**Mini camera hexacopter: product brief**

**Who and why**
- A brand that sells toys online wants a palm-sized, six-rotor camera drone for first-time pilots indoors.
- Most returns are for transit damage, broken rotors or "won't fly". It must arrive assembled and survive beginners.

**Volume and price**
- 100,000 a year.
- Landed cost up to US$11, without handset, charger and packaging.

**Size and mass**
- Ready to fly, it fits a tray 135 x 135 mm and 30 mm high inside.
- At most 35 g. It carries nothing beyond its camera.

**Flight**
- Hovers 0.09 h (5.4 minutes) on a charge, drawing 9 W at 3.7 V.
- Holds its height when the stick is released.
- Flown level into a flat wall at 2 m/s, from any side, its blades don't touch the wall.
- The pilot can tell front from rear at 10 m in a dim room.

**Video and control**
- Live 640 x 480 video on a phone, at least 20 frames a second, at 10 m.
- Works with our 2.4 GHz handset at 10 m.

**Must fit**
- Our USB charger, which takes one 3.7 V lithium cell with a two-pin plug of 1.25 mm pitch (PicoBlade pattern).

**Shipping, use and care**
- Survives a 1 m drop in its box: nothing opens or comes loose.
- The cell has a UN 38.3 report and travels disconnected.
- Used indoors at 5 to 35 °C, without overheating.
- The owner changes rotors and cell without tools.

**Look**
- Mirror-silver above, white below.

**Maker**
- A toy manufacturer with its own toolroom, plastics moulding, painting, metallising, printing and final assembly. Its regular suppliers cover circuit assembly, wire harnesses, stampings, turned parts, springs, die castings, rubber, foam, motors, cells and packaging.

**Design reasoning**

**What the brief asks of the aircraft**

Hover decides most of it. At 30 g each rotor carries 5 gf. About 7% of the thrust presses on the structure below, so I plan for 5.5 gf. The other cases are a wall at 2 m/s, a 1 m drop in the box, and metallised plastic round two radios.

**1. Six 33 mm rotors, with room left in the tray**

The rotors stand on a circle of 37.5 mm radius, so neighbours are also 37.5 mm apart and their tips pass with 4.5 mm between them. Hands alternate round the circle, which cancels the torque.

With the same gaps, 38 mm rotors would fill the tray: 2 x (3 x 19 + 4.5 + 6.1) = 135 mm. At 33 mm the guarded aircraft is 108 x 120 x 26.5 mm, which leaves about 7 mm at each side for cushioning.

**2. Brushed motors, direct drive**

Price settles this. A brushed motor needs one transistor and a diode. A brushless one needs a three-phase bridge, 36 switches in all instead of six.

I take 6 x 12 mm coreless motors of 1.4 g. A 7 x 16 would weigh about 1.4 x (7/6)² x 16/12 = 2.5 g, and six would bring the aircraft to 37 g, over the limit.

| Each rotor axis | Needed | Available |
|---|---|---|
| Torque in hover | 0.2 mN m | 0.3 rated, 0.45 peak |
| Thrust, full cell | 5.5 gf | about 9 gf |
| Thrust, half-full cell at full throttle | 5.5 gf | about 7.5 gf |

At full throttle the speed is (3.7 V - 0.6 A x 1.8 Ω) x 17,000 = about 44,500 rpm. The thrusts are estimates for a bench test. There is no reducer, and the motor's own bushes carry the shaft. Thrust pushes each can up against a lip in the shell, so no fastener carries it.

**3. A 220 mAh cell, and the plug as switch**

9 W for 0.09 h is 0.81 Wh, or 220 mAh at 3.7 V. A 25C pouch gives 5.5 A. Six motors speeding up take 6 x 0.86 = 5.2 A and the electronics about 0.2 A, or 0.4 A when the WiFi board peaks: 5.6 A, slightly too much. The controller must hold the sum to 5.5 A; its firmware isn't part of the model and has to be written before release.

The charger fixes the plug. Pulling it disconnects everything, so it also serves as the switch and as the transport disconnect.

**4. Two shells instead of a circuit board with arms**

A board that reaches out to the motors would save the lower frame. But it needs six separate motor holders, and one broken arm scraps the electronics.

I use two ABS shells with mostly 1 mm walls. The upper one holds the motors; the lower one holds the cell and the feet. Their arms meet as two channels, about 4.5 mm wide and 4.5 mm high together, with the motor leads inside. ABS also takes the mirror coating well.

Six loops on the frame spring over tabs on the motor sleeves, and two 1.4 x 6 mm screws close the middle. Latches alone would leave the middle free to gape in a drop.

**5. One guard to keep the blades off the wall**

One nylon guard clips round all six motor collars, and its rail runs closed round nose and tail. Two side guards would leave 45 mm open at each end, where a chair leg or a finger could reach the blades and the loose rail ends could bend into them. The rail stands at least 5 mm beyond the blade tips toward a flat wall from any direction: 54.1 against 49.0 mm at nose and tail, 60.1 against 54.0 mm at the sides. The struts pass about 2 mm under the blades.

**6. Propellers the owner can change**

They are nylon, in two hands. The blades are 0.6 mm thick at most, and thinner at their edges. Three flats in the hub, on a 0.7 mm circle, grip the 0.8 mm shaft. The shaft bottoms while the hub is still 0.4 mm clear of the motor's bush.

Unmarked, the two hands would be easy to swap, and a swapped propeller pushes the aircraft down. So the three clockwise ones are moulded in grey, and a grey dot is to be printed on each arm that ends in a clockwise motor; the model doesn't show the dots yet.

**7. Picture and radio past a mirror coating**

Raw 16-bit video would be 640 x 480 x 16 x 25 = 123 Mbit/s. A sensor that sends JPEG frames of 30 kB needs 6 Mbit/s, so I buy that one.

The metallised shell would screen an aerial inside it. The WiFi aerial therefore leaves through a lamp slot and hangs below the right flank, and the handset's aerial curls inside the uncoated black nose.

**8. Height, lamps and heat**

A barometer under open-cell foam measures height; the foam keeps light and draughts off it. Red lamps in front and blue ones behind shine through slots in the belly. The same slots and the thumb window admit air, which leaves by a slot in the right flank, past the WiFi board with its 0.7 W. Open feet let air reach the motors from below; the guard rings cover the windows in the collars.

**Making it at 100,000 a year**

- Shells: two-plate moulds parted at the seam. Windows shut off against the core and latches are reached from below or above, so neither needs slides. The upper shell is then vacuum metallised with its bores masked, and pad printed with three grey dots.
- Nose: ABS, moulded along the camera's axis.
- Guard and propellers: nylon 6, injection moulded, the clockwise propellers in grey.
- Boards: 0.8 mm FR4, etched, placed and reflowed.
- Cell pad and barometer foam: die cut.
- Bought: motors, cell with protection board, camera, plugs, sockets and screws.

**Wiring**

- Two leads run in each arm to a 2 A plug under the flight board.
- Three wires link the boards: supply, ground and data.
- The camera's flex runs back to the WiFi board.

**Assembly, with the upper shell on its back**

1. Push in six motors, hands alternating; stick in the barometer foam.
2. Screw in the WiFi board. Glue the camera into the nose, set the nose in place and connect the flex.
3. Lay the flight board, with its sockets and cell pad, on its pegs. Press the motor and link plugs into their sockets, which now face up.
4. Feed the WiFi aerial through its slot, latch the lower frame and drive two screws.
5. Slide in the cell until the frame's barb snaps behind it, and plug it in.
6. Clip on the guard, then press on the propellers, the grey ones where the arms have grey dots. Unplug the cell before packing.

For service, a thumbnail through the belly window pushes the cell out. The guard comes off only after all six propellers.

**Check against the brief**

| Target | Verdict |
|---|---|
| Tray 135 x 135 x 30 mm | Met: 108 x 120 x 26.5 mm |
| 35 g | Met as drawn: 30 g. The flight plug adds perhaps 1 g and a larger cell 2 g; these 33 g are to be weighed, with the new motors and the stiffer guard |
| 9 W in hover | Missed: about 2.6 A x 3.7 V = 9.6 W. At 33 g it would be 9.6 W x 33/30 = 10.6 W. Rotors and motors must be matched anew on the bench to bring that to 9 W without losing thrust; whether they can is open. Larger rotors alone save little, since they ask more torque of the motors, and they cost cushioning |
| 0.09 h (5.4 min) | Missed: 0.22 Ah / 2.6 A = 5.1 min, run to empty; about 4.6 min expected in use. With a tenth held back, and at 33 g, it needs 0.09 h x 2.6 A x 33/30 / 0.9 = 0.29 Ah, a larger cell and bay, about 2 g more |
| Blades off a flat wall | Met standing level, not at 2 m/s: losing 0.06 J within 5 mm takes 12 N on average. On two struts that is 6 N x 6.1 mm / 0.34 mm³ = about 107 MPa, and nylon yields at about 80 dry, less when damp. Struts and rail must be stiffened, then rail bending tested |
| Height hold; front and rear told apart at 10 m | To be tested |
| 640 x 480, 20 frames a second, 10 m | Format met; 25 frames planned, rate and reach to be tested |
| Handset at 10 m | To be tested |
| Charger plug | Fit met: one 3.7 V cell, two-pin PicoBlade at 1.25 mm; polarity and charging current to be checked against the charger |
| 1 m boxed drop | To be tested, the loops above all; likewise beginners' crashes and falls without the box |
| Cell report, disconnected transport | Disconnection met once the plug is pulled before packing; report to come with the cell |
| 5 to 35 °C | To be tested, the motors above all, since they get air only from below |
| Tool-free rotors and cell | To be tested: the thumb's push on the cell and the pull on the propellers |
| Silver above, white below | Met by the two shells; the nose is black, the guard and three propellers white, the other three grey |
| US$11 | Not costed: parts, assembly and freight must be priced before release; brushed direct drive, shell moulds without slides and one guard mould serve it |

**Weak spots**

- Thrust margin is 9 / 5.5 = 1.6 on a full cell and 7.5 / 5.5 = 1.4 on a half-full one. A bigger cell would lengthen the flight but eat into it: at 33 g about 1.5 and 1.2 are left.
- The charger's plug pattern bears 2.5 A with AWG 26 wire and is rated for 30 matings. Hover slightly exceeds the first, bursts exceed it clearly, and regular charging will exceed the second. For flight the cell needs a second plug and leads, rated for 5.5 A and daily mating; the room for them has to be worked out, and the charging plug's wear tested.
- At nose and tail the guard's rail spans 57 mm between struts. How far it bends toward the blades against a chair leg is to be tested, and so is whether it shows in the picture. Fingers can still reach the blades from above and below, so the strike of a running blade must be tested for cuts.


The model that follows has neither the stiffer guard and the flight plug nor the new rotors, motors and cell yet. It can't be released without the stiffer guard and the flight plug, which make burns and returns less likely, nor without the others, unless you accept about 9.9 W and 4.4 minutes, at 31 g with the plug, and slightly worse with what the stiffer guard adds.

design.py (build123d, millimetres) builds the pieces and their assembly, and ends with product, the parts list, where each made piece names the folder of its shop programs. Its other words: bodies: what moves as one, the first standing still; joins: how the copies of a body hold; joints: a tree, each at 0 in the pose drawn; cables: drawn only; order: each copy with the way it comes from, and how far; show: about six seconds of the product at work; yearly: how many are made in a year; spec: the ratings, loads, sizes and flows of such a product; drives: what moves each axis; tools: tool points with their payload; balances: it walks, flies, swims or balances. Part 1 of 2:

FILE: design.py
"""Mini camera hexacopter. The nose points to -x, the aircraft's right side is +y."""

import functools
import math
from itertools import accumulate

from build123d import *


WALL = 1
DRAFT = math.tan(math.radians(1))
BORE_DRAFT = math.tan(math.radians(0.8))
RIB_DRAFT = math.tan(math.radians(0.55))
POD_DRAFT = math.tan(math.radians(1.6))

# Rotors
ROTOR_CIRCLE = 37.5
PODS = {"front": (150, 358, 117), "middle": (90, 249, 90), "rear": (30, 180, 63)}  # right side: bearing of the pod, of its arm, of its guard key
ROTORS = {  # pod, side, hand (1: anticlockwise from above), blade angle
    "front left": ("front", -1, -1, 134),
    "middle left": ("middle", -1, 1, 0),
    "rear left": ("rear", -1, -1, 60),
    "rear right": ("rear", 1, 1, 127),
    "middle right": ("middle", 1, -1, 0),
    "front right": ("front", 1, 1, 53),
}

# Pods
POD_SEAM, POD_SHOULDER, POD_TOP = 7.3, 17.4, 20.6
SLEEVE_D, COLLAR_D, HUB_HOLE_D = 11, 8, 4.3
MOTOR_BORE, MOTOR_GRIP = 6.1, 5.9  # the seat, and the circle of its three crush ribs
MOTOR_RIB_T, MOTOR_RIB_FOOT = 1.1, 12.5
KNUCKLE = [(0, 0), (0, 4.7), (2.4, 4.75), (6.3, 3.0)]
KNUCKLE_TOP, KNUCKLE_CHAMFER = 11.7, 0.7
RAMP = [(5.6, 7.6), (11.2, 9.6), (11.2, 10.6), (5.6, 11.4)]
RAMP_W = 2.1
TAB_ARC, TAB_OUT, TAB_H, TAB_RAMP = 56, 0.4, 1.0, 0.6
TAB_CROWN = 0.8  # the tab's face is struck from this far off the pod's axis, so it meets the loop's bar in the middle
KEY_ARC, KEY_R = 42, 4.8
VENT_W, VENT_R, VENT_TOP, VENT_BEARINGS = 1.5, 4.1, 19.5, (90, 270)  # from the guard key
CUP_FLOOR, CUP_EDGE = 4.7, 1.0
LOOP_ARC, LOOP_WINDOW_ARC, LOOP_T, LOOP_BAR, LOOP_CORNER, LOOP_FOOT = 86, 62, 1.0, 1.2, 0.9, 5.3
LOOP_ROOT = 5.8  # the legs are free from here up, and spring 0.3
FOOT_D, FOOT_SOLE, FOOT_CENTRE, FOOT_STRAP, FOOT_WINDOW = 7, 4, 3.1, 3, 3.9
CLEAR, LATCH_PLAY, CRUSH = 0.1, 0.15, 0.04

# Arms: their backs lie on a dome; the creases of the right side, from the tail forward
DOME_TOP, DOME_R = 17.5, 64
ARM_UPPER, ARM_LOWER, ARM_CHAMFER = 2.5, 2.0, 0.85
CREASES = [
    [(6, 13.4), (9.8, 15.5), (13, 16.6), (17, 17.3), (22, 17.5), (28.6, 17.4)],
    [(28.6, 20.1), (22, 20.3), (16.5, 20.2), (11.7, 19.6), (7.8, 18.6), (4, 17.3), (0.5, 16.6), (-2.6, 17.8), (-3.8, 20.5), (-3.6, 23.6), (-2.5, 27.8), (-0.2, 33.4)],
    [(-2.7, 34.3), (-5.2, 27.9), (-6.5, 23.4), (-7.3, 19.6), (-8.8, 17.4), (-11.2, 16.8), (-13.8, 17.4), (-17.5, 18.7), (-21.5, 19.5), (-28.6, 19.9)],
    [(-28.6, 17.2), (-25, 17.1), (-21.4, 16.7), (-17.5, 15.8), (-13.7, 14.4), (-11, 13), (-8.5, 11.2)],
]
RIVETS = [(-20.9, 18.1), (-5.5, 15.7), (17, 18.7)]
RIVET_D, RIVET_DEEP = 1.5, 0.2

# Canopy: half outlines are (x, y, corner radius)
ROOF_TOP, ROOF_R, ROOF_EDGE = 22.1, 280, 0.3
CABIN = {15: [(-17.6, 0, 40), (-15.1, 11.5, 0.3), (13.8, 11.5, 0.3), (19.1, 0, 10)], 22.6: [(-11.5, 0, 40), (-9, 10.85, 0.3), (9.2, 10.85, 0.3), (14.5, 0, 10)]}
SHOULDER_Y, SHOULDER_TOP, CHEEK_EDGE = 11.2, 20.2, 0.3
SHOULDER_ROWS = [(-20, 13.9), (-13.2, 17.3), (-7, 18.6), (0, 19), (7, 19), (14, 18.6)]  # x, height at SHOULDER_Y
SHOULDER_ARC = [(-4.2, 3), (0, 0), (5.8, -5)]
SHOULDER_PLAN = [(-18.9, 11.4, 0.6), (-11, 13.2, 0.3), (-8, 16, 0.3), (9.6, 16, 0.3), (12.5, 11.7, 0.3), (9.8, 8, 0.3)]
TAIL = {11: [(7, 12.5, 1), (12.8, 12.3, 1), (21.5, 8.6, 1.5), (23.7, 0, 20)], 22: [(7, 11, 1), (11.6, 10.9, 1), (20.4, 8, 1.5), (22.6, 0, 20)]}
TAIL_CROWN, TAIL_R, TAIL_EDGE = (11, 21.5), 26, 0.6
TAIL_SEAM = [(11, 12.3), (26, 14.4)]
NOTCH_X = -12.3
FLEX_WAY_W, FLEX_WAY_TOP = 12, 17.6
SLOT_X, SLOT_Y = (-5, 8.8), 11.5

# Lower frame
TRAY_Z, TAIL_TRAY_Z = 8.4, 9.6
TRAY_PLAN = [(-18.9, 11.4, 0.6), (-11.8, 13, 0.6), (-9.6, 17, 1.5), (8.4, 17, 1.5), (12.7, 12.3, 0.6)]
TAIL_TRAY_PLAN = [(7, 12.2, 1), (12.6, 12.1, 1), (21.2, 8.5, 1.5), (23.4, 0, 20)]
BELLY_X, BELLY_W, BELLY_Z, BELLY_EDGE = (-17.9, 16.6), 21.2, 2, 0.5
CHIN_X, CHIN_TOP = -19.4, 7.3
LUG_X, LUG_Y, LUG_T, LUG_Z = (-2.6, 1), 16, 1.5, 6.7
PORT_W = 9.6  # the opening in the tail, round the power socket
LAMPS = {"red": (-6.2, 11), "blue": (8.1, 11)}
LAMP_SLOT_Y, LAMP_SLOT = 12.4, (3.4, 1.8)  # they pass the light, and cooling air on its way to the slot in the flank
THUMB_WINDOW_X, THUMB_WINDOW_W = (-16.2, -3), 9  # a thumbnail reaches the cell's front end and pushes it out
BULKHEAD_Y, HOOD_X, HOOD_Y = (5, 10.4), -8.5, 7.8
TONGUE_ROOT, TONGUE_W, TONGUE_SLOT = 3.5, 7, 1
BARB_H, BARB_LAND, BARB_FACES = 1.1, 0.3, (60, 35)  # degrees: the face that holds, and the lead-in; 5 to 10 N push the cell out

# Nose and camera
NOSE_X, NOSE_SEAM, NOSE_BACK, NOSE_Z = -23.7, -17.9, -12.5, 12.7
NOSE_W, NOSE_H, NOSE_FLAT, NOSE_CORNER, NOSE_SEAM_STEP = 15.7, 15.1, 9.8, 1.2, 0.1
NOSE_RINGS, NOSE_STEP = (12.8, 11, 9.2, 7.4), 0.6
EAR_Y, EAR_T, EAR_Z = 10.3, 1.4, 10.7
EAR_GRIPS, TOOTH_Y, TOOTH_D = (-17.1, -13.2), 8.8, 1.3  # the shells pinch each ear at both its ends
CAMERA_W, CAMERA_L, LENS_D, LENS_L, PUPIL_D = 8, 3.5, 5, 1.5, 1.8  # the OV2640's 8 x 8 x 5 module
POCKET_WALL, POCKET_SIDE = 1.1, 5  # four short walls; the handset's aerial passes the open corners
CAMERA_X = NOSE_X + len(NOSE_RINGS) * NOSE_STEP + WALL + 0.6

# Propeller: blade rows are (radius, chord in plan, pitch angle)
PROP_D, PROP_Z = 33, 20.5
HUB_D, BALL_D, BALL_Z, BLADE_Z = 3.3, 3.5, 3.9, 3.2
NECK_Z = 2.2  # the ball runs straight down past the blades' roots to here, where the mould parts
HUB_BORE, HUB_GRIP = 0.88, 0.7  # the bore, and the circle of its three crush flats
BLADE_T = 0.6
BLADE_ROWS = [(1, 2.4, 29), (2.5, 3.2, 26), (5, 4.2, 21), (8.5, 4.8, 15), (12, 4.5, 12), (14.5, 3.6, 10), (16, 2.5, 9), (PROP_D / 2, 1.7, 9)]
BLADE_CAMBER = 0.04  # of the chord
BLADE_SECTION = [(0, 0.35), (0.15, 0.75), (0.45, 1), (0.75, 0.9), (1, 0.6)]  # shares of the chord and of the thickness; the trailing edge ends square, so the air stays on the back

# Guard: a quarter of the rail's centre line, from the middle of a side to just past the middle of nose or tail
RAIL = [(0, 59.4), (6.2, 58.3), (12.4, 54.6), (16.4, 50), (19.8, 45.1), (23.6, 41.5), (29, 40.6), (35, 40.3), (40.2, 39.2), (45.3, 36.3), (49.4, 32), (52.1, 27.1), (53.1, 22.5), (53.3, 17), (53.3, 11), (53.3, 5), (53.3, -1)]
RAIL_W, RAIL_H, RAIL_Z = 1.5, 0.9, 25.6
RING_D, RING_GAP, RING_TIGHT, RING_TOP = 9.8, 3.6, 0.04, 20.5
NIB_W, NIB_R, NIB_H, NIB_TIP = 1, 3.6, 0.55, 19.05
STRUT_SPREAD, STRUT_W, STRUT_T, STRUT_CRANK = 36, 1.7, 1.1, 2.8

# Motor, 6 x 12 coreless
MOTOR_D, MOTOR_L, MOTOR_SHAFT, MOTOR_E, MOTOR_NOSE, MOTOR_CAP = 6, 12, 0.8, 4, 2.2, 0.4
MOTOR_Z = POD_TOP - WALL
HUB_BORE_DEEP = MOTOR_Z + MOTOR_E - PROP_Z  # the shaft bottoms while the hub is still 0.4 clear of the motor's bush

# Cell, boards and screws
CELL_X, CELL_L, CELL_W, CELL_T, CELL_GUARD_L = -11.3, 27, 18, 6, 4.5  # 601830: the code's 30 includes the flat seal on which the protection board lies
CELL_Z = BELLY_Z + WALL  # the bay's roof, at TAIL_TRAY_Z, leaves the pouch 10% to swell
BOARD_T = 0.8
FLIGHT_Z, WIFI_Z = 13, 16.8
FLIGHT_PLAN = [(-10.9, 10.6, 0.8), (-8, 14.4, 0.8), (7.6, 14.4, 0.8), (10.3, 10.5, 0.8), (19.9, 7.5, 0.8), (21, 4.4, 0.8)]
WIFI_PLAN = [(-9.6, 9.8, 0.8), (10, 9.8, 0.8), (13.4, 4, 0.8)]
SCREW_D, SCREW_HEAD_D, SCREW_HEAD_H, PILOT_D, SCREW_HOLE_D = 1.4, 2.7, 1.15, 1.1, 1.7
SHELL_SCREW_L, BOARD_SCREW_L, BOSS_D = 6, 4, 3
SHELL_SCREW, SHELL_SCREW_Z, SHELL_PILOT_TOP = (1, 13.4), 9.5, 15.8
SPIGOT_Z, SEAT_D = 11.5, 5.4  # the shell's bosses pass the flight board and enter the frame's seats
BOARD_SCREW = (6.8, 7.4)
PEG, PEG_D, PEG_HOLE_D, POST_D = (18.3, 6.4), 1, 1.3, 2
REST_X, REST_Y = -10.1, 7.5  # the ribs that back the flight board's front edge
CELL_PAD, CELL_PAD_AT = (10, 7, 5), (1, 0)  # squeezed by a fifth, and by a third when the cell has swollen
BARO_PAD, BARO_AT = (5, 5, 4), (16.4, 0)
BARO_POST_D, BARO_POST_Z = 4.6, 18  # the foam is stuck to this post, and only its dry face touches the barometer

# Plugs and sockets
PLUG_L, PLUG_W, PLUG_H, PLUG_PITCH = 4, 4.25, 3.2, 1.25  # Molex PicoBlade 51021-0200
SOCKET_X, SOCKET_L, SOCKET_H, SOCKET_DEEP, SOCKET_EARS = 21.1, 4.2, 3.4, 2.8, 7.65
LOW_PITCH, LOW_L, LOW_H, LOW_WALL, LOW_BACK, LOW_FLOOR = 1.2, 4.3, 1.4, 0.7, 0.4, 0.25  # JST ACH, pressed in toward the board
PLUG_GRIP = 0.02  # the friction locks of all plugs
MOTOR_SOCKETS = {"front": (-7.4, 9.5), "middle": (-2, 9.5), "rear": (5.6, 9.5)}  # their mouths
LINK_SOCKET = (11.5, -6.6)

# Leads
MOTOR_WIRE, POWER_WIRE, AERIAL_WIRE, FLEX_T = 0.5, 1, 0.8, 0.2
RADIO_AERIAL_PAD, WIFI_AERIAL_PAD, AERIAL_WAY_Y = (-9.7, 3.6), (LAMPS["red"][0], 7.4), 13.1
WIFI_LINK_AT, LINK_PITCH, LINK_NOTCH_Y = (10.6, -2.2), 1.6, -8.6  # supply, ground and serial data
FLEX_SOCKET_X = -6.4
ARM_WAYS = {"front": [(-21.4, 18.1), (-17.5, 17.2), (-14, 16), (-11.4, 14.8)], "middle": [(-3.8, 27.8), (-5, 23.5), (-5.4, 20.3), (-5, 17.4)], "rear": [(22, 18.9), (16.7, 18.7), (12.3, 18.1), (8.8, 16.7)]}
AERIAL_TIP = (14, 20, 2.6)

UP, DOWN = (0, 0, 1), (0, 0, -1)
LOW = (Align.CENTER, Align.CENTER, Align.MIN)
HIGH = (Align.CENTER, Align.CENTER, Align.MAX)


def polar(radius, angle):
    return Vector(radius * math.cos(math.radians(angle)), radius * math.sin(math.radians(angle)))


def both(x, y, z=0):
    return [(x, y, z), (x, -y, z)]


def pod_place(pod, side=1, facing="arm"):
    """On a pod's axis at the floor, with x toward its arm or its guard key."""
    bearing, arm, key = PODS[pod]
    return Location(polar(ROTOR_CIRCLE, side * bearing), (0, 0, side * {"arm": arm, "key": key}[facing]))


def pod_places(facing="arm"):
    return [pod_place(pod, side, facing) for pod in PODS for side in (1, -1)]


def dome_z(x, y, drop=0):
    return DOME_TOP - drop - DOME_R + math.sqrt(DOME_R**2 - x**2 - y**2)


def plan(half, inset=0, z=0):
    """The face inside a half outline and its mirror image, drawn in by inset."""
    corners = [*half[::-1], *((x, -y, r) for x, y, r in half if y)]
    spots = [Vector(x, y) for x, y, _ in corners]
    inward = [Vector(0, 0, 1).cross(b - a).normalized() for a, b in zip(spots, spots[1:] + spots[:1])]
    spots = [p + (m + n) * (inset / (1 + m.dot(n))) for p, m, n in zip(spots, inward[-1:] + inward, inward)]
    with BuildSketch() as outline:
        Polygon(*spots, align=None)
        for spot, (_, _, radius) in zip(spots, corners):
            if radius:
                fillet(outline.vertices().sort_by_distance(spot)[0], radius)
    return Pos(0, 0, z) * outline.face()


def oblong(x0, x1, width, radius=0):
    return [(x0, width / 2, radius), (x1, width / 2, radius)]


def tapered(half, z0, z1, inset=0, slope=DRAFT):
    """A drafted prism, true to the outline at z0 and narrower toward z1."""
    with BuildPart() as prism:
        loft([plan(half, inset, z0), plan(half, inset + slope * abs(z1 - z0), z1)], ruled=True)
    return prism.part


def turned(profile, arc=360, edges=()):
    """A profile of (r, z) revolved about z, centred on +x; edges are (corner number, radius)."""
    with BuildPart() as body:
        with BuildSketch(Plane.XZ.rotated((0, 0, -arc / 2))) as section:
            Polygon(*profile, align=None)
            for corner, radius in edges:
                fillet(section.vertices().sort_by_distance(Vector(profile[corner]))[0], radius)
        revolve(axis=Axis.Z, revolution_arc=arc)
    return body.part


def dome(top, radius, reach, x=0, skirt=None):
    """All that lies under a spherical crown, out to reach; a skirt carries its rim on flat."""
    rim = top - radius + math.sqrt(radius**2 - reach**2)
    with BuildPart() as body:
        with BuildSketch(Plane.XZ.shift_origin((x, 0, 0))):
            with BuildLine():
                RadiusArc((0, top), (reach, rim), radius)
                Polyline((reach, rim), *([(skirt, rim)] if skirt else []), (skirt or reach, -20), (0, -20), (0, top))
            make_face()
        revolve(axis=Axis((x, 0, 0), (0, 0, 1)))
    return body.part


def arm_dome(drop):
    return dome(DOME_TOP - drop, DOME_R, 40)


@functools.cache
def under_seam():
    """All that lies under the seam of the two shells: flat at the pods, arched along the arms, rising at the tail."""
    crown = DOME_TOP - ARM_UPPER
    with BuildPart() as under:
        add(dome(crown, DOME_R, math.sqrt(DOME_R**2 - (DOME_R - crown + POD_SEAM) ** 2), skirt=90))
        with BuildSketch(Plane.XZ):
            Polygon((TAIL_SEAM[0][0], 0), (TAIL_SEAM[1][0], 0), *TAIL_SEAM[::-1], align=None)
        extrude(amount=13.3, both=True)
    return under.part


def arm_outline(spread, drop=None, z=None):
    """The three right arms in plan, spread beyond their creases; it lies under the dome by drop, or flat at z."""
    curves = []
    for crease in CREASES:
        steps = [0, *accumulate(math.dist(a, b) for a, b in zip(crease, crease[1:]))]
        line = Edge.make_spline([Vector(p) for p in crease], parameters=steps)
        spots = [Vector(p) + line.tangent_at(Vector(p)).cross(Vector(0, 0, spread)) for p in crease]
        curves.append(Edge.make_spline([Vector(p.X, p.Y, z if drop is None else dome_z(p.X, p.Y, drop)) for p in spots], parameters=steps))
    return Wire([edge for a, b in zip(curves, curves[1:] + curves[:1]) for edge in (a, Edge.make_line(a @ 1, b @ 0))])


def arms(levels, limit, mode):
    """Both sides' arms through levels of (spread, drop), from the lowest up, bounded by a dome."""
    wires = [arm_outline(levels[0][0], z=0), *(arm_outline(*level) for level in levels), arm_outline(levels[-1][0], z=20)]
    with BuildPart() as web:
        add(Solid.make_loft(wires, ruled=True))
        add(arm_dome(limit), mode=mode)
        mirror(about=Plane.XZ)
    return web.part


def cabin(inset=0):
    with BuildPart() as body:
        loft([plan(half, inset, z - 0.4 * inset) for z, half in CABIN.items()], ruled=True)
        add(dome(ROOF_TOP - inset, ROOF_R, 30), mode=Mode.INTERSECT)
        if not inset:
            fillet(body.faces().sort_by(Axis.Z)[-1].outer_wire().edges(), ROOF_EDGE - 0.05)
        add(tapered(oblong(TAIL_SEAM[0][0] + 0.7 - inset, 30, 40), 10, 16.9), mode=Mode.SUBTRACT)  # its rear corners end inside the tail
    return body.part


def tail(inset=0):
    with BuildPart() as body:
        loft([plan(half, inset, z - 0.4 * inset) for z, half in TAIL.items()], ruled=True)
        add(dome(TAIL_CROWN[1] - inset, TAIL_R - inset, 20, x=TAIL_CROWN[0]), mode=Mode.INTERSECT)
        if not inset:
            fillet(body.faces().sort_by(Axis.Z)[-1].outer_wire().edges(), TAIL_EDGE)
    return body.part


def notch(more=0):
    """The gap between the cheeks in which the nose lies."""
    return tapered(oblong(-30, NOTCH_X + 0.1, NOSE_W + 4 * CLEAR + 0.1), 24, 8, -more)


def shoulders(inset=0):
    """The sloping flanks under the cabin, which run forward into the two cheeks."""
    with BuildPart() as body:
        for x, z in SHOULDER_ROWS:
            arc = [(SHOULDER_Y + dy, z + dz - 1.4 * inset) for dy, dz in SHOULDER_ARC]
            with BuildSketch(Plane.YZ.offset(x)):
                with BuildLine():
                    ThreePointArc(*arc)
                    ThreePointArc(*[(-y, h) for y, h in arc])
                    Line(arc[0], (-arc[0][0], arc[0][1]))
                    Polyline(arc[2], (arc[2][0], 4), (-arc[2][0], 4), (-arc[2][0], arc[2][1]))
                make_face()
        loft()
        add(tapered(SHOULDER_PLAN, 10 - inset, SHOULDER_TOP - inset, inset - 0.03), mode=Mode.INTERSECT)
        add(notch(inset), mode=Mode.SUBTRACT)
        if not inset:  # the cheeks' front and outer edges
            fillet([edge for edge in body.edges() if edge.center().X < NOTCH_X and abs(edge.center().Y) > NOSE_W / 2 + 0.5 and edge.bounding_box().min.Z > NOSE_Z], CHEEK_EDGE)
    return body.part


def knuckle_plan(inset, z):
    return plan([(x, y, 0.4 * (x > 6)) for x, y in KNUCKLE[1:]], inset, z)


def sleeve_r(z):
    return SLEEVE_D / 2 - POD_DRAFT * abs(z - POD_SEAM)


def collar_r(z):
    return COLLAR_D / 2 - BORE_DRAFT * (z - POD_SHOULDER)


def tab(low):
    """The latch tab, toward +x: a ramp from below, a crowned face and a square ledge."""
    r, top = SLEEVE_D / 2, POD_SEAM + TAB_H
    with BuildPart() as catch:
        add(turned([(r - 0.5, low), (r + 0.1, low), (r + 0.1, POD_SEAM - 0.1), (r + TAB_OUT + 0.05, POD_SEAM + TAB_RAMP), (r + TAB_OUT + 0.05, top), (r - 0.5, top)], TAB_ARC))
        with Locations((TAB_CROWN, 0, 0)):
            Cylinder(r + TAB_OUT - TAB_CROWN, POD_TOP, rotation=(0, 0, 180), align=LOW, mode=Mode.INTERSECT)
    return catch.part


def pod_skin():
    """Sleeve and collar, the knuckle and ramp toward the arm, and the latch tab opposite."""
    low = POD_SEAM - 1
    with BuildPart() as pod:
        add(turned([(0, low), (SLEEVE_D / 2 + POD_DRAFT, low), (sleeve_r(POD_SHOULDER), POD_SHOULDER), (COLLAR_D / 2, POD_SHOULDER), (collar_r(POD_TOP), POD_TOP), (0, POD_TOP)], edges=[(2, 0.35), (4, 0.4)]))
        loft([knuckle_plan(-DRAFT, low), knuckle_plan(0.08, KNUCKLE_TOP - KNUCKLE_CHAMFER), knuckle_plan(KNUCKLE_CHAMFER, KNUCKLE_TOP)], ruled=True)
        with BuildSketch(Plane.XZ):
            Polygon(*RAMP, align=None)
        extrude(amount=RAMP_W / 2, both=True)
        with Locations(Rot(0, 0, 180)):
            add(tab(low))
    return pod.part


def pod_room():
    """The motor's seat, and the way for its leads through the knuckle."""
    low, step, seat = POD_SEAM - 2, POD_SHOULDER - WALL, MOTOR_BORE / 2
    with BuildPart() as room:
        add(turned([(0, low), (SLEEVE_D / 2 - WALL + 2 * POD_DRAFT, low), (sleeve_r(step) - WALL, step), (seat + BORE_DRAFT * (MOTOR_Z - step), step), (seat, MOTOR_Z), (0, MOTOR_Z)]))
        loft([knuckle_plan(WALL - 2 * DRAFT, low), knuckle_plan(WALL + 0.1, KNUCKLE_TOP - WALL)], ruled=True)
    return room.part


def crush_rib():
    """It guides the motor up the sleeve and grips it in the collar"""
    return tapered(oblong(MOTOR_GRIP / 2, SLEEVE_D / 2 - 0.7, MOTOR_RIB_T + 0.1), MOTOR_Z, MOTOR_RIB_FOOT, slope=BORE_DRAFT)


@functools.cache
def shell_skin():
    """The outside of the upper shell, running on under the seam."""
    with BuildPart() as skin:
        add(shoulders())
        add(cabin() - notch())
        add(tail())
        add(arms([(ARM_CHAMFER + 0.1, ARM_UPPER + 0.8), (ARM_CHAMFER, 1), (-0.25, -0.3)], 0, Mode.INTERSECT))
        with Locations(*pod_places()):
            add(pod_skin())
        for x, y in RIVETS:
            for side in (1, -1):
                spot = Vector(x, side * y, dome_z(x, y))
                normal = (spot - Vector(0, 0, DOME_TOP - DOME_R)).normalized()
                radius = RIVET_D**2 / 8 / RIVET_DEEP + RIVET_DEEP / 2
                with Locations(spot + normal * (radius - RIVET_DEEP)):
                    Sphere(radius, mode=Mode.SUBTRACT)
                with Locations(spot - normal * 0.4):
                    Sphere(0.45)
        with Locations(*pod_places("key")):
            add(turned([(COLLAR_D / 2 + 0.06, POD_SHOULDER - WALL), (KEY_R - 0.03, POD_SHOULDER - WALL), (KEY_R + 0.02, POD_SHOULDER + 1), (COLLAR_D / 2 + 0.01, POD_SHOULDER + 1)], KEY_ARC), mode=Mode.SUBTRACT)
    return skin.part


def shell_windows():
    """Hub holes, the collars' windows , the slot in the right flank, and the way for the camera's flex."""
    with BuildPart() as windows:
        with Locations(*pod_places("key")):
            with Locations((0, 0, MOTOR_Z - 1)):
                Cylinder(HUB_HOLE_D / 2, 3, align=LOW)
            with Locations(*[Rot(0, 0, angle) for angle in VENT_BEARINGS]):
                add(tapered(oblong(2.5, VENT_R, VENT_W), POD_SHOULDER - 2, VENT_TOP))
        with Locations((0, SLOT_Y - 1.5)):
            add(tapered(oblong(*SLOT_X, 3.2), 15, ROOF_TOP - WALL - 0.45))
        add(tapered(oblong(NOTCH_X - 0.5, NOTCH_X + 2, FLEX_WAY_W), 11, FLEX_WAY_TOP))
    return windows.part


def post(d, z0, z1):
    """A round post that thickens toward its root at z1."""
    return turned([(0, z0), (d / 2, z0), (d / 2 + DRAFT * abs(z1 - z0), z1), (0, z1)])


@functools.cache
def shell_room():
    with BuildPart() as room:
        add(shoulders(WALL))
        add(cabin(WALL) - notch(WALL))
        add(tail(WALL))
        add(arms([(ARM_CHAMFER + 0.1 - WALL, ARM_UPPER + 1.2), (ARM_CHAMFER - WALL - 0.02, 1.5), (0.25 - WALL, 0.85)], WALL + 0.08, Mode.INTERSECT))
        add([place * pod_room() for place in pod_places()])
        add([place * Rot(0, 0, angle) * crush_rib() for place in pod_places("key") for angle in (0, 120, 240)], mode=Mode.SUBTRACT)
    return room.part


def ear_half(x):
    """Half the thickness of the nose's ears, which taper toward its back."""
    return EAR_T / 2 - BORE_DRAFT * (x - NOSE_SEAM)


@functools.cache
def shell_bosses():
    """Screw bosses, the ribs and pegged posts on which the flight board lies, the barometer foam's post, and the teeth over the nose's ears"""
    top, wifi_top, under_roof = FLIGHT_Z + BOARD_T, WIFI_Z + BOARD_T, ROOF_TOP - 0.6
    with BuildPart() as bosses:
        with Locations(*both(*SHELL_SCREW)):
            add(tapered(oblong(-SEAT_D / 2 - 0.2, SEAT_D / 2 + 0.2, WALL), 17.2, top))
        for place, foot, root, tip in ((SHELL_SCREW, SPIGOT_Z, 17.4, SHELL_PILOT_TOP), (BOARD_SCREW, wifi_top, under_roof, WIFI_Z + BOARD_SCREW_L + 0.2)):
            with Locations(*both(*place)):
                add(post(BOSS_D, foot, root))
                add(turned([(0, foot), (SCREW_D / 2, foot), (PILOT_D / 2 + 0.03, foot + 0.3), (PILOT_D / 2 - 0.03, tip), (0, tip)]), mode=Mode.SUBTRACT)
        with Locations(*both(*PEG)):
            add(post(POST_D, top, 19.4))
            add(turned([(0, FLIGHT_Z - 1), (PEG_D / 2 - 0.2, FLIGHT_Z - 1), (PEG_D / 2, FLIGHT_Z - 0.7), (PEG_D / 2, top), (0, top)]))
        with Locations(*both(0, REST_Y)):
            add(tapered(oblong(NOTCH_X + 0.5, REST_X + 0.1, WALL + 0.15), under_roof, top))
        with Locations(BARO_AT):
            r = BARO_POST_D / 2
            add(turned([(r - 0.9, BARO_POST_Z), (r, BARO_POST_Z), (r + 0.06, under_roof), (r - 0.96, under_roof)]))
        for x in EAR_GRIPS:
            tip = EAR_Z + ear_half(x) - CRUSH
            with Locations(*both(x, TOOTH_Y)):
                add(turned([(0, tip), (TOOTH_D / 4, tip), (TOOTH_D / 2, tip + 0.4), (TOOTH_D / 2 + 0.08, SHOULDER_TOP), (0, SHOULDER_TOP)]))
        add(shell_skin(), mode=Mode.INTERSECT)
    return bosses.part


def make_upper_shell():
    with BuildPart() as shell:
        add(shell_skin())
        add(shell_room(), mode=Mode.SUBTRACT)
        add(under_seam(), mode=Mode.SUBTRACT)
        add(shell_windows(), mode=Mode.SUBTRACT)
        add(shell_bosses())
    return shell.part


def cup(inset=0):
    """The cup under a pod, with its domed foot and its half of the knuckle."""
    top, floor, r = POD_SEAM + 1 + inset, CUP_FLOOR + inset, FOOT_D / 2 - inset
    with BuildPart() as body:
        add(turned([(0, floor), (sleeve_r(floor) - inset, floor), (SLEEVE_D / 2 + POD_DRAFT * (1 + inset) - inset, top), (0, top)], edges=[(1, CUP_EDGE - 0.8 * inset)]))
        with BuildSketch(Plane.XZ):
            with BuildLine():
                sole = (FOOT_SOLE / 2 - inset / 4, inset)
                Polyline((r, FOOT_CENTRE), (r + 0.06, floor), (0, floor), (0, inset), sole)
                Spline(sole, (r, FOOT_CENTRE), tangents=[(1, 0.6), (0.03, 1)])
            make_face()
        revolve(axis=Axis.Z)
        loft([knuckle_plan(inset + 0.5, floor), knuckle_plan(inset + 0.05, floor + 0.5), knuckle_plan(inset - 0.02, top)], ruled=True)
        if not inset:
            with BuildSketch(Plane.XY.offset(FOOT_WINDOW)):  # three windows leave three straps
                apex = Vector(FOOT_STRAP / 2 / math.sin(math.radians(60)), 0)
                with PolarLocations(0, 3):
                    Polygon(apex, apex + polar(4, -60), apex + polar(4, 60), align=None)
            extrude(amount=-FOOT_WINDOW - 1, taper=-1, mode=Mode.SUBTRACT)
    return body.part


def loop():
    """The latch loop, which springs over the pod's tab; it lies toward +x."""
    inner, bar = SLEEVE_D / 2 + CLEAR, POD_SEAM + TAB_H + LATCH_PLAY
    heel, outer, top = inner - LOOP_T, inner + LOOP_T, bar + LOOP_BAR
    with BuildPart() as latch:
        add(turned([(heel - 1, 0), (outer + 1, 0), (outer + 1, top), (heel - 1, top)], LOOP_ARC))
        fillet(latch.faces().sort_by(Axis.Z)[-1].edges().filter_by(GeomType.LINE), LOOP_CORNER)
        section = [(heel, CUP_FLOOR + 0.1), (outer, LOOP_FOOT), (outer, top - 0.3), (outer - 0.3, top + 0.1), (inner + 0.3, top + 0.1), (inner, top - 0.5), (inner, LOOP_ROOT), (heel, LOOP_ROOT)]
        add(turned(section, LOOP_ARC + 10, [(1, 0.8), (6, 0.25)]), mode=Mode.INTERSECT)
        add(turned([(heel - 1, CUP_FLOOR), (outer + 1, CUP_FLOOR), (outer + 1, bar), (heel - 1, bar)], LOOP_WINDOW_ARC), mode=Mode.SUBTRACT)
    return latch.part


def leg_reliefs():
    """The cup's wall is left out behind the legs of each loop, so that they bend over their whole length"""
    inner, outer, top = SLEEVE_D / 2 - WALL - 0.3, SLEEVE_D / 2 + CLEAR, POD_SEAM + 0.5
    relief = turned([(inner, LOOP_ROOT), (outer, LOOP_ROOT), (outer, top), (inner, top)], (LOOP_ARC - LOOP_WINDOW_ARC) / 2)
    return [place * Rot(0, 0, way * (LOOP_ARC + LOOP_WINDOW_ARC) / 4) * relief for place in loop_places() for way in (1, -1)]


def loop_places():
    return [place * Rot(0, 0, 180) for place in pod_places()]


def belly(inset=0):
    """The cell's box, open toward the tail."""
    with BuildPart() as box:
        add(tapered([(BELLY_X[0], BELLY_W / 2, 0.5), (BELLY_X[1] + 1.3 * inset, BELLY_W / 2, 0)], TAIL_TRAY_Z + 0.4 + 2 * inset, BELLY_Z + inset, inset - 0.02))
        if not inset:
            fillet(box.faces().sort_by(Axis.Z)[0].edges().sort_by(Axis.X)[:-1], BELLY_EDGE - 0.1)
    return box.part


def nose_section(x, inset=0):
    """The barrel's section at x: flat sides, arched top and bottom."""
    y, corner, crown = NOSE_W / 2 - inset, NOSE_FLAT / 2 - 0.55 * inset, NOSE_H / 2 - inset
    with BuildSketch() as section:
        with BuildLine():
            for way in (1, -1):
                ThreePointArc((y, way * corner), (0, way * crown), (-y, way * corner))
                Line((way * y, corner), (way * y, -corner))
        make_face()
        fillet(section.vertices(), max(NOSE_CORNER - inset, 0.3))
    return Plane.YZ.offset(x).shift_origin((x, 0, NOSE_Z)) * section.face()


def cradle():
    """The nose's seat in the front wall of the lower frame."""
    with BuildPart() as seat:
        extrude(nose_section(CHIN_X - 1, -CLEAR), amount=NOSE_SEAM - CHIN_X + 2.5, dir=(1, 0, 0))
        add(tapered(oblong(CHIN_X - 1.2, NOSE_SEAM + 1.7, NOSE_W + 2 * CLEAR + 0.5), 18, CHIN_TOP))
    return seat.part


def port():
    """The opening in the tail: the power socket hangs in it, and fingers reach its plug."""
    return tapered(oblong(BELLY_X[1] - 2, TAIL_SEAM[1][0], PORT_W), 18, CELL_Z)


def barb_profile():
    """The catch behind the pouch, from its holding face to the tongue's tip."""
    hold, lead_in = (BARB_H / math.tan(math.radians(angle)) for angle in BARB_FACES)
    return list(zip(accumulate((CELL_X + CELL_L + CLEAR, hold, BARB_LAND, lead_in)), (CELL_Z, CELL_Z + BARB_H, CELL_Z + BARB_H, CELL_Z)))


@functools.cache
def frame_skin():
    """The outside of the lower frame, running on over the seam."""
    with BuildPart() as skin:
        add(arms([(0.15, ARM_UPPER + ARM_LOWER + 0.3), (ARM_CHAMFER, ARM_UPPER + ARM_LOWER - 0.6), (ARM_CHAMFER + 0.1, ARM_UPPER - 0.8)], ARM_UPPER + ARM_LOWER, Mode.SUBTRACT))
        split(bisect_by=Plane.XY.offset(CUP_FLOOR + 0.1))
        for half, floor in ((TRAY_PLAN, TRAY_Z), (TAIL_TRAY_PLAN, TAIL_TRAY_Z)):
            tray = tapered(half, 16, floor, -0.08)
            add(tray.fillet(BELLY_EDGE - 0.1, tray.faces().sort_by(Axis.Z)[0].edges()))
        add(belly())
        chin = tapered(oblong(CHIN_X, BELLY_X[0] + 2, NOSE_W, 0.6), TRAY_Z - 0.5, BELLY_Z)
        add(chin.fillet(BELLY_EDGE, chin.faces().sort_by(Axis.Z)[0].edges()))
        add([place * cup() for place in pod_places()])
        with Locations(*both(0, LUG_Y)):
            lug = tapered(oblong(*LUG_X, LUG_T, 0.4), TRAY_Z + 0.5, LUG_Z)
            add(lug.fillet(0.3, lug.faces().sort_by(Axis.Z)[0].edges()))
        with Locations((barb_profile()[-1][0], 0, BELLY_Z)):  # the tongue's tip
            Box(3, TONGUE_W, WALL, align=(Align.MAX, Align.CENTER, Align.MIN))
    return skin.part


@functools.cache
def frame_room():
    with BuildPart() as room:
        drop = ARM_UPPER + ARM_LOWER - WALL - 0.08
        add(arms([(0.45 - WALL, drop + 0.2), (ARM_CHAMFER - WALL - 0.02, drop - 0.3), (ARM_CHAMFER + 0.1 - WALL, ARM_UPPER - 1.2)], drop, Mode.SUBTRACT))
        split(bisect_by=Plane.XY.offset(CUP_FLOOR + WALL + 0.1))
        for half, floor in ((TRAY_PLAN, TRAY_Z), (TAIL_TRAY_PLAN, TAIL_TRAY_Z)):
            add(tapered(half, 17, floor + WALL, WALL - 0.1))
        add(belly(WALL))
        add(tapered(oblong(CHIN_X + WALL, BELLY_X[0] + 3, NOSE_W - 2 * WALL, 0.3), TRAY_Z + 2, CELL_Z))
        add([place * cup(WALL) for place in pod_places()])
        add([cradle(), port()])
    return room.part


@functools.cache
def frame_fittings():
    """Ribs under the motors, seats for the flight board and the nose's ears, the bulkheads between nose and cell, and the tongue's barb"""
    with BuildPart() as fittings:
        with Locations(*pod_places()):
            with PolarLocations(0, 3, 60):
                add(tapered(oblong(FOOT_D / 2 - WALL + 0.12, SLEEVE_D / 2 - WALL - 0.3, MOTOR_RIB_T), CUP_FLOOR + 0.5, MOTOR_Z - MOTOR_L - 0.05))
        with Locations(*both(*SHELL_SCREW)):
            add(post(SEAT_D, FLIGHT_Z, TRAY_Z + 0.5))
            r = BOSS_D / 2 + CLEAR
            add(turned([(0, SPIGOT_Z), (r, SPIGOT_Z), (r + 0.03, FLIGHT_Z - 0.3), (r + 0.3, FLIGHT_Z), (0, FLIGHT_Z)]), mode=Mode.SUBTRACT)
        with Locations(*both(*PEG)):
            add(post(PEG_HOLE_D + 2 * WALL + 0.1, FLIGHT_Z, TAIL_TRAY_Z + 0.5))
            add(post(PEG_HOLE_D, TAIL_TRAY_Z + WALL + 0.4, FLIGHT_Z), mode=Mode.SUBTRACT)
        for x in EAR_GRIPS:
            with Locations(*both(x, EAR_Y - 0.15)):
                add(post(WALL, EAR_Z - ear_half(x) + CRUSH, TRAY_Z + 0.5))
        top = TAIL_TRAY_Z + WALL
        with Locations(*both(0, sum(BULKHEAD_Y) / 2)):  # they back the nose's rim and stop the cell
            wall = tapered(oblong(NOSE_BACK - 0.04, CELL_X - CLEAR, BULKHEAD_Y[1] - BULKHEAD_Y[0]), CELL_Z - 0.2, top, slope=RIB_DRAFT)
            add(wall.chamfer(0.3, None, wall.faces().sort_by(Axis.Z)[-1].edges().sort_by(Axis.X)[:1]))
        with Locations(*both(0, (BULKHEAD_Y[0] + 0.3 + HOOD_Y) / 2)):  # their hoods keep the cell off the flight board
            add(tapered(oblong(NOSE_BACK + 0.6, HOOD_X, HOOD_Y - BULKHEAD_Y[0] - 0.3), TAIL_TRAY_Z, top))
        barb = barb_profile()
        with BuildSketch(Plane.XZ):
            Polygon((barb[-1][0], CELL_Z - 0.2), *barb[::-1], (barb[0][0], CELL_Z - 0.2), align=None)
        extrude(amount=TONGUE_W / 2, both=True)
    return fittings.part


@functools.cache
def frame_holes():
    """Screw holes, lamp slots, the slots beside the tongue, and the thumb window, through which the mould reaches the hoods' undersides"""
    with BuildPart() as holes:
        with Locations(*both(*SHELL_SCREW, TRAY_Z - 1)):
            Cylinder(SCREW_HEAD_D / 2 + 0.15, SHELL_SCREW_Z - TRAY_Z + 1, align=LOW)
            Cylinder(SCREW_HOLE_D / 2, SPIGOT_Z - TRAY_Z + 1, align=LOW)
        with BuildSketch(Plane.XY.offset(TRAY_Z + WALL)):
            with Locations(*[spot for x, _ in LAMPS.values() for spot in both(x, LAMP_SLOT_Y)]):
                SlotOverall(*LAMP_SLOT, rotation=90)
        extrude(amount=-1.5)
        with BuildSketch(Plane.XY.offset(CELL_Z)):
            with Locations(*both((TONGUE_ROOT + BELLY_X[1] + 1) / 2, (TONGUE_W + TONGUE_SLOT) / 2)):
                SlotOverall(BELLY_X[1] + 1 - TONGUE_ROOT, TONGUE_SLOT)
            with Locations((sum(THUMB_WINDOW_X) / 2, 0)):
                RectangleRounded(THUMB_WINDOW_X[1] - THUMB_WINDOW_X[0], THUMB_WINDOW_W, 2)
        extrude(amount=-1.5)
        add(tapered(oblong(CELL_X - 0.26, HOOD_X + 0.4, 2 * HOOD_Y + 0.8), BELLY_Z - 0.5, TAIL_TRAY_Z, slope=RIB_DRAFT))
    return holes.part


def make_lower_frame():
    with BuildPart() as frame:
        add(frame_skin())
        add(frame_room(), mode=Mode.SUBTRACT)
        add(under_seam(), mode=Mode.INTERSECT)
        add(frame_fittings())
        add([frame_holes(), *leg_reliefs()], mode=Mode.SUBTRACT)
        with Locations(*loop_places()):
            add(loop())
    return frame.part


def along_x(x):
    """On the camera's axis at x, with z toward the tail."""
    return Location((x, 0, NOSE_Z), (0, 90, 0))


def nose_skin():
    with BuildPart() as skin:
        loft([nose_section(NOSE_X, 2 * DRAFT * (NOSE_SEAM - NOSE_X)), nose_section(NOSE_SEAM)], ruled=True)
        fillet(skin.faces().sort_by(Axis.X)[0].edges(), 0.3)
        loft([nose_section(NOSE_SEAM, NOSE_SEAM_STEP), nose_section(NOSE_BACK, NOSE_SEAM_STEP + BORE_DRAFT * (NOSE_BACK - NOSE_SEAM))], ruled=True)
        for x in (NOSE_SEAM, NOSE_BACK):  # the ears, clamped between the shells
            with BuildSketch(Plane.YZ.offset(x).shift_origin((x, 0, EAR_Z))):
                Rectangle(2 * (EAR_Y + ear_half(x)) - EAR_T, 2 * ear_half(x))
        loft()
        with Locations(along_x(NOSE_X)):
            for step, d in enumerate(NOSE_RINGS, 1):
                Cylinder(d / 2, step * NOSE_STEP, align=LOW, mode=Mode.SUBTRACT)
            Cylinder(LENS_D / 2 + 0.15, CAMERA_X - NOSE_X, align=LOW, mode=Mode.SUBTRACT)
    return skin.part


def nose_room():
    """The hollow behind the stepped rings, with the camera's square pocket"""
    front, depth, seat = NOSE_X + WALL + NOSE_STEP, len(NOSE_RINGS) * NOSE_STEP, CAMERA_W + 2 * CLEAR
    with BuildPart() as room:
        loft([nose_section(front, WALL + 0.35), nose_section(NOTCH_X, WALL + 0.23)], ruled=True)
        with Locations(along_x(NOSE_X)):
            add(turned([(0, 0), (NOSE_W / 2 + 2, 0), (NOSE_W / 2 + 2, WALL + NOSE_STEP + 0.1), (NOSE_RINGS[0] / 2 + 0.3, WALL + NOSE_STEP + 0.1), (NOSE_RINGS[-1] / 2 + 0.3, depth + WALL + 0.1), (0, depth + WALL + 0.1)]), mode=Mode.SUBTRACT)
        with BuildSketch(Plane(along_x(NOSE_X))):
            for angle in (0, 90):
                RectangleRounded(seat + 2 * POCKET_WALL, POCKET_SIDE, POCKET_WALL / 2, rotation=angle)
        extrude(amount=CAMERA_X - NOSE_X + 1.8, mode=Mode.SUBTRACT)
        with Locations(along_x(CAMERA_X)):
            Box(seat, seat, CAMERA_L, align=LOW)
    return room.part


def make_nose():
    with BuildPart() as nose:
        add(nose_skin())
        add(nose_room(), mode=Mode.SUBTRACT)
    return nose.part


def blade_plane(radius, pitch, hand):
    """Across the +x blade, with x along its chord toward the raised leading edge."""
    chord = Vector(0, hand * math.cos(math.radians(pitch)), math.sin(math.radians(pitch)))
    return Plane((radius, 0, BLADE_Z), x_dir=chord, z_dir=(hand, 0, 0))


def blade_line(chord, pitch, offset=0, stations=BLADE_SECTION):
    """A section's arched mean line, from the leading edge on; moved up or down by offset, its back or its face."""
    length, upright = chord / math.cos(math.radians(pitch)), Vector(math.tan(math.radians(pitch)), 1)
    return [Vector(0.5 - s, 4 * BLADE_CAMBER * s * (1 - s)) * length + upright * (share * offset) for s, share in stations]


def propeller(hand):
    ball = BALL_Z + BALL_D / 2
    with BuildPart() as prop:
        for radius, chord, pitch in BLADE_ROWS:
            with BuildSketch(blade_plane(radius, pitch, hand)):
                with BuildLine():
                    back, face = (Spline(blade_line(chord, pitch, way * BLADE_T / 2)) for way in (1, -1))
                    for end in (0, 1):
                        Line(back @ end, face @ end)
                make_face()
        blade = loft()
        add(blade.rotate(Axis.Z, 180))
        with BuildSketch(Plane.XZ):
            with BuildLine():
                Polyline((0, ball), (0, 0), (HUB_D / 2 - 0.06, 0), (HUB_D / 2, NECK_Z - 0.4), (BALL_D / 2, NECK_Z), (BALL_D / 2, BALL_Z))
                RadiusArc((BALL_D / 2, BALL_Z), (0, ball), -BALL_D / 2)
            make_face()
        revolve(axis=Axis.Z)
        add(hub_bore(), mode=Mode.SUBTRACT)
        with Locations((0, 0, ball - 0.12)):  # the gate's recess
            Cylinder(0.35, 1, align=LOW, mode=Mode.SUBTRACT)
    return prop.part


def hub_bore():
    """The shaft crushes three flats into the room between them, so the hub is hardly stretched"""
    with BuildPart() as bore:
        with BuildSketch():
            Circle(HUB_BORE / 2)
            RegularPolygon(HUB_GRIP / 2, 3, major_radius=False, mode=Mode.INTERSECT)
        extrude(amount=HUB_BORE_DEEP)
        Cone(HUB_BORE / 2 + 0.15, HUB_GRIP / 2 - 0.05, 0.5, align=LOW)
    return bore.part


def make_propeller_cw():
    return propeller(-1)


def make_propeller_ccw():
    return propeller(1)


@functools.cache
def rail_line(spread=0):
    """The right half of the guard's rail in plan, moved outward by spread."""
    spots = [Vector(x, y) for x, y in [*RAIL[:0:-1], *((-x, y) for x, y in RAIL)]]
    steps = [0, *accumulate((b - a).length for a, b in zip(spots, spots[1:]))]
    line = Edge.make_spline(spots, parameters=steps)
    return Edge.make_spline([p + line.tangent_at(p).cross(Vector(0, 0, spread)) for p in spots], parameters=steps)


def struts():
    """Each strut's upright plane through its pod's axis, and how far out it meets the rail."""
    for bearing, _, key in PODS.values():
        for angle in (key - STRUT_SPREAD, key + STRUT_SPREAD):
            axis, way = polar(ROTOR_CIRCLE, bearing), polar(1, angle)
            meets = rail_line().closest_points(Edge.make_line(axis + way * 15, axis + way * 25))[0]
            yield Plane(axis, x_dir=way, z_dir=way.cross(Vector(0, 0, 1))), (meets - axis).length

def strut_profile(reach):
    """Underside outward, then the back inward: the strut passes under the blades and cranks up to the rail."""
    root, low, inner = RING_D / 2 - 0.4, RING_TOP - STRUT_T, reach - RAIL_W / 2 - 0.25
    knee = RING_TOP + STRUT_CRANK - 0.4
    under = [(root, low), (inner - STRUT_CRANK + 0.7, low), (inner + STRUT_T + 0.1, knee - 0.4), (inner + STRUT_T + 0.25, RAIL_Z + RAIL_H / 2)]
    back = [(inner + 0.12, RAIL_Z + RAIL_H / 2), (inner, knee), (inner - STRUT_CRANK + 0.35, RING_TOP), (root, RING_TOP)]
    return under, back


def guard_ring():
    """An open ring that springs over a collar. Its key, toward +x, enters the slot in the pod's shoulder, and two nibs snap into the collar's windows."""
    low, bore = POD_SHOULDER, COLLAR_D / 2 - RING_TIGHT / 2
    with BuildPart() as ring:
        add(turned([(bore, low), (RING_D / 2 - 0.05, low), (RING_D / 2, RING_TOP), (collar_r(RING_TOP) - RING_TIGHT / 2, RING_TOP)], 360 - 2 * math.degrees(math.asin(RING_GAP / COLLAR_D))))
        add(turned([(bore + 0.24, low - 0.7), (KEY_R - 0.2, low - 0.7), (KEY_R - 0.12, low), (bore + 0.16, low)], KEY_ARC - 6))
        for angle in VENT_BEARINGS:  # a 25 degree lead-in and a 45 degree back, so a ring pulls off with about 9 N
            with BuildSketch(Plane.XZ.rotated((0, 0, angle))):
                Polygon((NIB_R, NIB_TIP - 0.2), (NIB_R + NIB_H, NIB_TIP - 1.4), (NIB_R + NIB_H, NIB_TIP + NIB_H), (NIB_R, NIB_TIP), align=None)
            extrude(amount=NIB_W / 2, both=True)
    return ring.part


def make_guard():
    with BuildPart() as guard:
        path = Pos(0, 0, RAIL_Z + RAIL_H / 2) * rail_line()
        with BuildSketch(Plane(path @ 0, x_dir=UP, z_dir=path % 0)):
            RectangleRounded(RAIL_H, RAIL_W, 0.25)
        sweep(path=path)
        split(bisect_by=Plane.ZX)  # the right half ends square at the middle, where its mirror image joins it
        with Locations(*[pod_place(pod, 1, "key") for pod in PODS]):
            add(guard_ring())
        for plane, reach in struts():
            under, back = strut_profile(reach)
            with BuildSketch(plane):
                Polygon(*under, *back, align=None)
            extrude(amount=STRUT_W / 2, both=True)
        mirror(about=Plane.XZ)
    return guard.part


def make_motor_can():
    with BuildPart() as can:
        Cylinder(MOTOR_D / 2, MOTOR_L, align=HIGH)
        fillet(can.edges().group_by(Axis.Z)[-1], 0.4)
        Cylinder(MOTOR_NOSE / 2, 0.5, align=LOW)  # front bush
        with Locations((0, 0, -MOTOR_L)):
            Cylinder(MOTOR_D / 2 - 0.5, MOTOR_CAP, align=LOW, mode=Mode.SUBTRACT)  # the brush cap lies inside the rim
        with Locations((0, 0, 0.5)):
            Cylinder(MOTOR_SHAFT / 2 + 0.03, MOTOR_L - 1.5, align=HIGH, mode=Mode.SUBTRACT)
    return can.part


def make_motor_shaft():
    with BuildPart() as shaft:
        with Locations((0, 0, MOTOR_E)):
            Cylinder(MOTOR_SHAFT / 2, MOTOR_E + MOTOR_L - 3, align=HIGH)
        chamfer(shaft.edges().group_by(Axis.Z)[-1], 0.1)
    return shaft.part


def make_camera():
    """Lens barrel toward -z, square sensor housing behind it."""
    with BuildPart() as camera:
        Box(CAMERA_W, CAMERA_W, CAMERA_L, align=LOW)
        chamfer(camera.edges().filter_by(Axis.Z), 0.4)
        add(turned([(0, 0), (0, 0.6 - LENS_L), (PUPIL_D / 2, 0.6 - LENS_L), (PUPIL_D / 2, 0.3 - LENS_L), (LENS_D / 2 - 0.7, -LENS_L), (LENS_D / 2, -LENS_L), (LENS_D / 2, 0)], edges=[(5, 0.3)]))
    return camera.part


def make_camera_lens():
    with BuildPart() as lens:
        add(turned([(0, 0.6 - LENS_L), (0, 0.2 - LENS_L), (PUPIL_D / 2, 0.2 - LENS_L), (PUPIL_D / 2, 0.6 - LENS_L)], edges=[(2, 0.3)]))
    return lens.part


def make_cell():
    with BuildPart() as cell:
        Box(CELL_L, CELL_W, CELL_T, align=(Align.MIN, Align.CENTER, Align.MIN))
        fillet(cell.edges().filter_by(Axis.X), 1.5)
        fillet(cell.faces().sort_by(Axis.X)[0].edges(), 1.4)
    return cell.part


def make_cell_protection():
    with BuildPart() as taped:
        with Locations((CELL_L, 0, CELL_T / 2)):
            Box(CELL_GUARD_L, CELL_W - 1.5, 3.6, align=(Align.MIN, Align.CENTER, Align.CENTER))
        fillet(taped.faces().sort_by(Axis.X)[-1].edges(), 0.5)
    return taped.part


def make_plug():
    """Two-pin plug with a grip flange, a polarising rib and two latch windows; it points to +x."""
    with BuildPart() as plug:
        Box(PLUG_L, PLUG_W - 1, PLUG_H - 1, align=(Align.MIN, Align.CENTER, Align.CENTER))
        Box(0.7, PLUG_W, PLUG_H - 0.6, align=(Align.MIN, Align.CENTER, Align.CENTER))
        with Locations((PLUG_L, 0, (1 - PLUG_H) / 2)):
            Box(2, 0.6, 0.3, align=(Align.MAX, Align.CENTER, Align.CENTER))
        with Locations(*both(1.4, PLUG_PITCH / 2, (PLUG_H - 1) / 2)):
            Box(1.1, 0.7, 0.8, mode=Mode.SUBTRACT)
    return plug.part


def make_socket():
    """The plug's mate, soldered under the flight board's tail by two ears. It lies as the plug does, with the board above it."""
    mouth = PLUG_L - SOCKET_DEEP
    with BuildPart() as socket:
        with Locations((mouth, 0)):
            Box(SOCKET_L, PLUG_W, SOCKET_H, align=(Align.MIN, Align.CENTER, Align.CENTER))
            Box(SOCKET_DEEP, PLUG_W - 1 - PLUG_GRIP, PLUG_H - 1 - PLUG_GRIP, align=(Align.MIN, Align.CENTER, Align.CENTER), mode=Mode.SUBTRACT)
        chamfer(socket.faces().sort_by(Axis.X)[0].inner_wires()[0].edges(), 0.25)
        with Locations((mouth, 0, (1 - PLUG_H) / 2)):  # the way for the polarising rib
            Box(SOCKET_DEEP, 0.8, 0.5, align=(Align.MIN, Align.CENTER, Align.CENTER), mode=Mode.SUBTRACT)
        with Locations(*both(mouth + 0.4, (SOCKET_EARS + PLUG_W) / 4, SOCKET_H / 2)):
            Box(2.8, (SOCKET_EARS - PLUG_W) / 2, 2.2, align=(Align.MIN, Align.CENTER, Align.MAX))
    return socket.part


def low_plug(ways, less=0):
    """A flat plug under a board at z = 0, with its leads toward +x and a key at one corner of its nose."""
    width, length = ways * LOW_PITCH + 0.4 - less, LOW_L - 2 * LOW_WALL - LOW_BACK
    with BuildPart() as plug:
        with BuildSketch(Plane.XY.offset(-LOW_FLOOR)):
            with Locations((-LOW_BACK - less, 0)):
                Rectangle(length - less, width, align=(Align.MAX, Align.CENTER))
            with Locations((-LOW_BACK - length, width / 2)):
                Rectangle(LOW_WALL, LOW_PITCH - less, align=(Align.MAX, Align.MAX))
        extrude(amount=LOW_FLOOR - LOW_H)
    return plug.part


def low_socket(ways):
    """Its back wall takes the leads' pull, and has a notch for each."""
    with BuildPart() as socket:
        Box(LOW_L, ways * LOW_PITCH + 0.4 + 2 * LOW_WALL, LOW_H, align=(Align.MAX, Align.CENTER, Align.MAX))
        add(low_plug(ways, PLUG_GRIP), mode=Mode.SUBTRACT)
        with BuildSketch(Plane.XY.offset(-LOW_H)):
            with GridLocations(0, LOW_PITCH, 1, ways):
                Rectangle(2 * LOW_WALL, MOTOR_WIRE + 0.1)
        extrude(amount=(LOW_H - LOW_FLOOR + MOTOR_WIRE) / 2 + 0.05, mode=Mode.SUBTRACT)
    return socket.part


def make_motor_plug():
    return low_plug(2)


def make_motor_socket():
    return low_socket(2)


def make_link_plug():
    return low_plug(3)


def make_link_socket():
    return low_socket(3)


def screw(length):
    with BuildPart() as body:
        add(turned([(0, -length), (0.2, -length), (SCREW_D / 2, 1.1 - length), (SCREW_D / 2, 0), (SCREW_HEAD_D / 2, 0), (SCREW_HEAD_D / 2, SCREW_HEAD_H), (0, SCREW_HEAD_H)], edges=[(5, 0.45)]))
        with Locations((0, 0, SCREW_HEAD_H)):
            for angle in (0, 90):
                Box(1.5, 0.35, 0.7, rotation=(0, 0, angle), align=HIGH, mode=Mode.SUBTRACT)
    return body.part


def make_shell_screw():
    return screw(SHELL_SCREW_L)


def make_board_screw():
    return screw(BOARD_SCREW_L)


def make_flight_board():
    with BuildPart() as board:
        extrude(plan(FLIGHT_PLAN), amount=BOARD_T, dir=(0, 0, 1))
        with BuildSketch():  # open notches for the screw bosses, the WiFi aerial and the link
            for x, y, _ in both(*SHELL_SCREW):
                SlotCenterPoint((x, 1.1 * y), (x, y), BOSS_D + 0.4)
            SlotCenterPoint((WIFI_AERIAL_PAD[0], AERIAL_WAY_Y + 1), (WIFI_AERIAL_PAD[0], AERIAL_WAY_Y), 2 * AERIAL_WIRE)
            with Locations((LINK_SOCKET[0], LINK_NOTCH_Y)):
                RectangleRounded(3 * LOW_PITCH, 4, 0.5, align=(Align.CENTER, Align.MAX))
        extrude(amount=BOARD_T, mode=Mode.SUBTRACT)
        with Locations(*both(*PEG, BOARD_T)):
            Hole(PEG_HOLE_D / 2)
    return board.part


def make_wifi_board():
    with BuildPart() as board:
        extrude(plan(WIFI_PLAN), amount=BOARD_T, dir=(0, 0, 1))
        with Locations(*both(*BOARD_SCREW, BOARD_T)):
            Hole(SCREW_HOLE_D / 2)
    return board.part


def pad(length, width, thickness):
    with BuildPart() as foam:
        with BuildSketch():
            RectangleRounded(length, width, 1)
        extrude(amount=thickness)
    return foam.part


def make_cell_pad():
    return pad(*CELL_PAD)


def make_barometer_foam():
    return pad(*BARO_PAD)


def motor_place(rotor):
    pod, side, _, _ = ROTORS[rotor]
    return pod_place(pod, side) * Pos(0, 0, MOTOR_Z)


def propeller_place(rotor):
    pod, side, _, angle = ROTORS[rotor]
    return Pos(pod_place(pod, side).position) * Pos(0, 0, PROP_Z) * Rot(0, 0, angle)


def socket_place(mouth):
    """Under the flight board, with x toward its nearer side."""
    return Location((*mouth, FLIGHT_Z), (0, 0, math.copysign(90, mouth[1])))


def motor_socket_place(rotor):
    pod, side, _, _ = ROTORS[rotor]
    return socket_place((MOTOR_SOCKETS[pod][0], side * MOTOR_SOCKETS[pod][1]))


def link_pads():
    return [(WIFI_LINK_AT[0] + k * LINK_PITCH, WIFI_LINK_AT[1]) for k in (-1, 0, 1)]


def lead(d, colour, *way):
    """A lead through (point, direction) pairs; a point without a direction takes that of its neighbours."""
    spots = [Vector(spot) for spot, *_ in way]
    ways = [Vector(step[1]) if step[1:] else (spots[k + 1] - spots[k]).normalized() + (spots[k] - spots[k - 1]).normalized() for k, step in enumerate(way)]
    return {"d": d, "finish": f"{colour} plastic", "through": [["frame", list(spot), list(toward.normalized())] for spot, toward in zip(spots, ways)]}


def motor_leads(rotor):
    """From the brush cap, under the knuckle and along the arm's channel to the plug under the flight board."""
    pod, side, hand, _ = ROTORS[rotor]
    axis, route = pod_place(pod, side).position, [Vector(x, side * y, dome_z(x, y, ARM_UPPER - 0.2)) for x, y in ARM_WAYS[pod]]
    cap, out = MOTOR_Z - MOTOR_L + MOTOR_CAP, polar(1, side * PODS[pod][1])
    for lane, colour in zip((-1, 1), ("white", "black") if hand > 0 else ("red", "blue")):
        across = Vector(0, 0, lane).cross(out)
        start = [(axis + across * 0.9 - out * 1.5 + (0, 0, cap), DOWN), (axis + across * 0.8 + out * 0.8 + (0, 0, cap - 2.2), out), (axis + across * 0.45 + out * 6 + (0, 0, POD_SEAM - 0.4),)]
        along = [(p + Vector(0, 0, 0.45 * lane).cross((b - a).normalized()),) for a, p, b in zip(route[:1] + route, route, route[1:] + route[-1:])]
        pin = (motor_socket_place(rotor) * Pos(-LOW_BACK, -lane * LOW_PITCH / 2, -(LOW_FLOOR + LOW_H) / 2)).position
        yield lead(MOTOR_WIRE, colour, *start, *along, (pin, (0, -side, 0.25)))
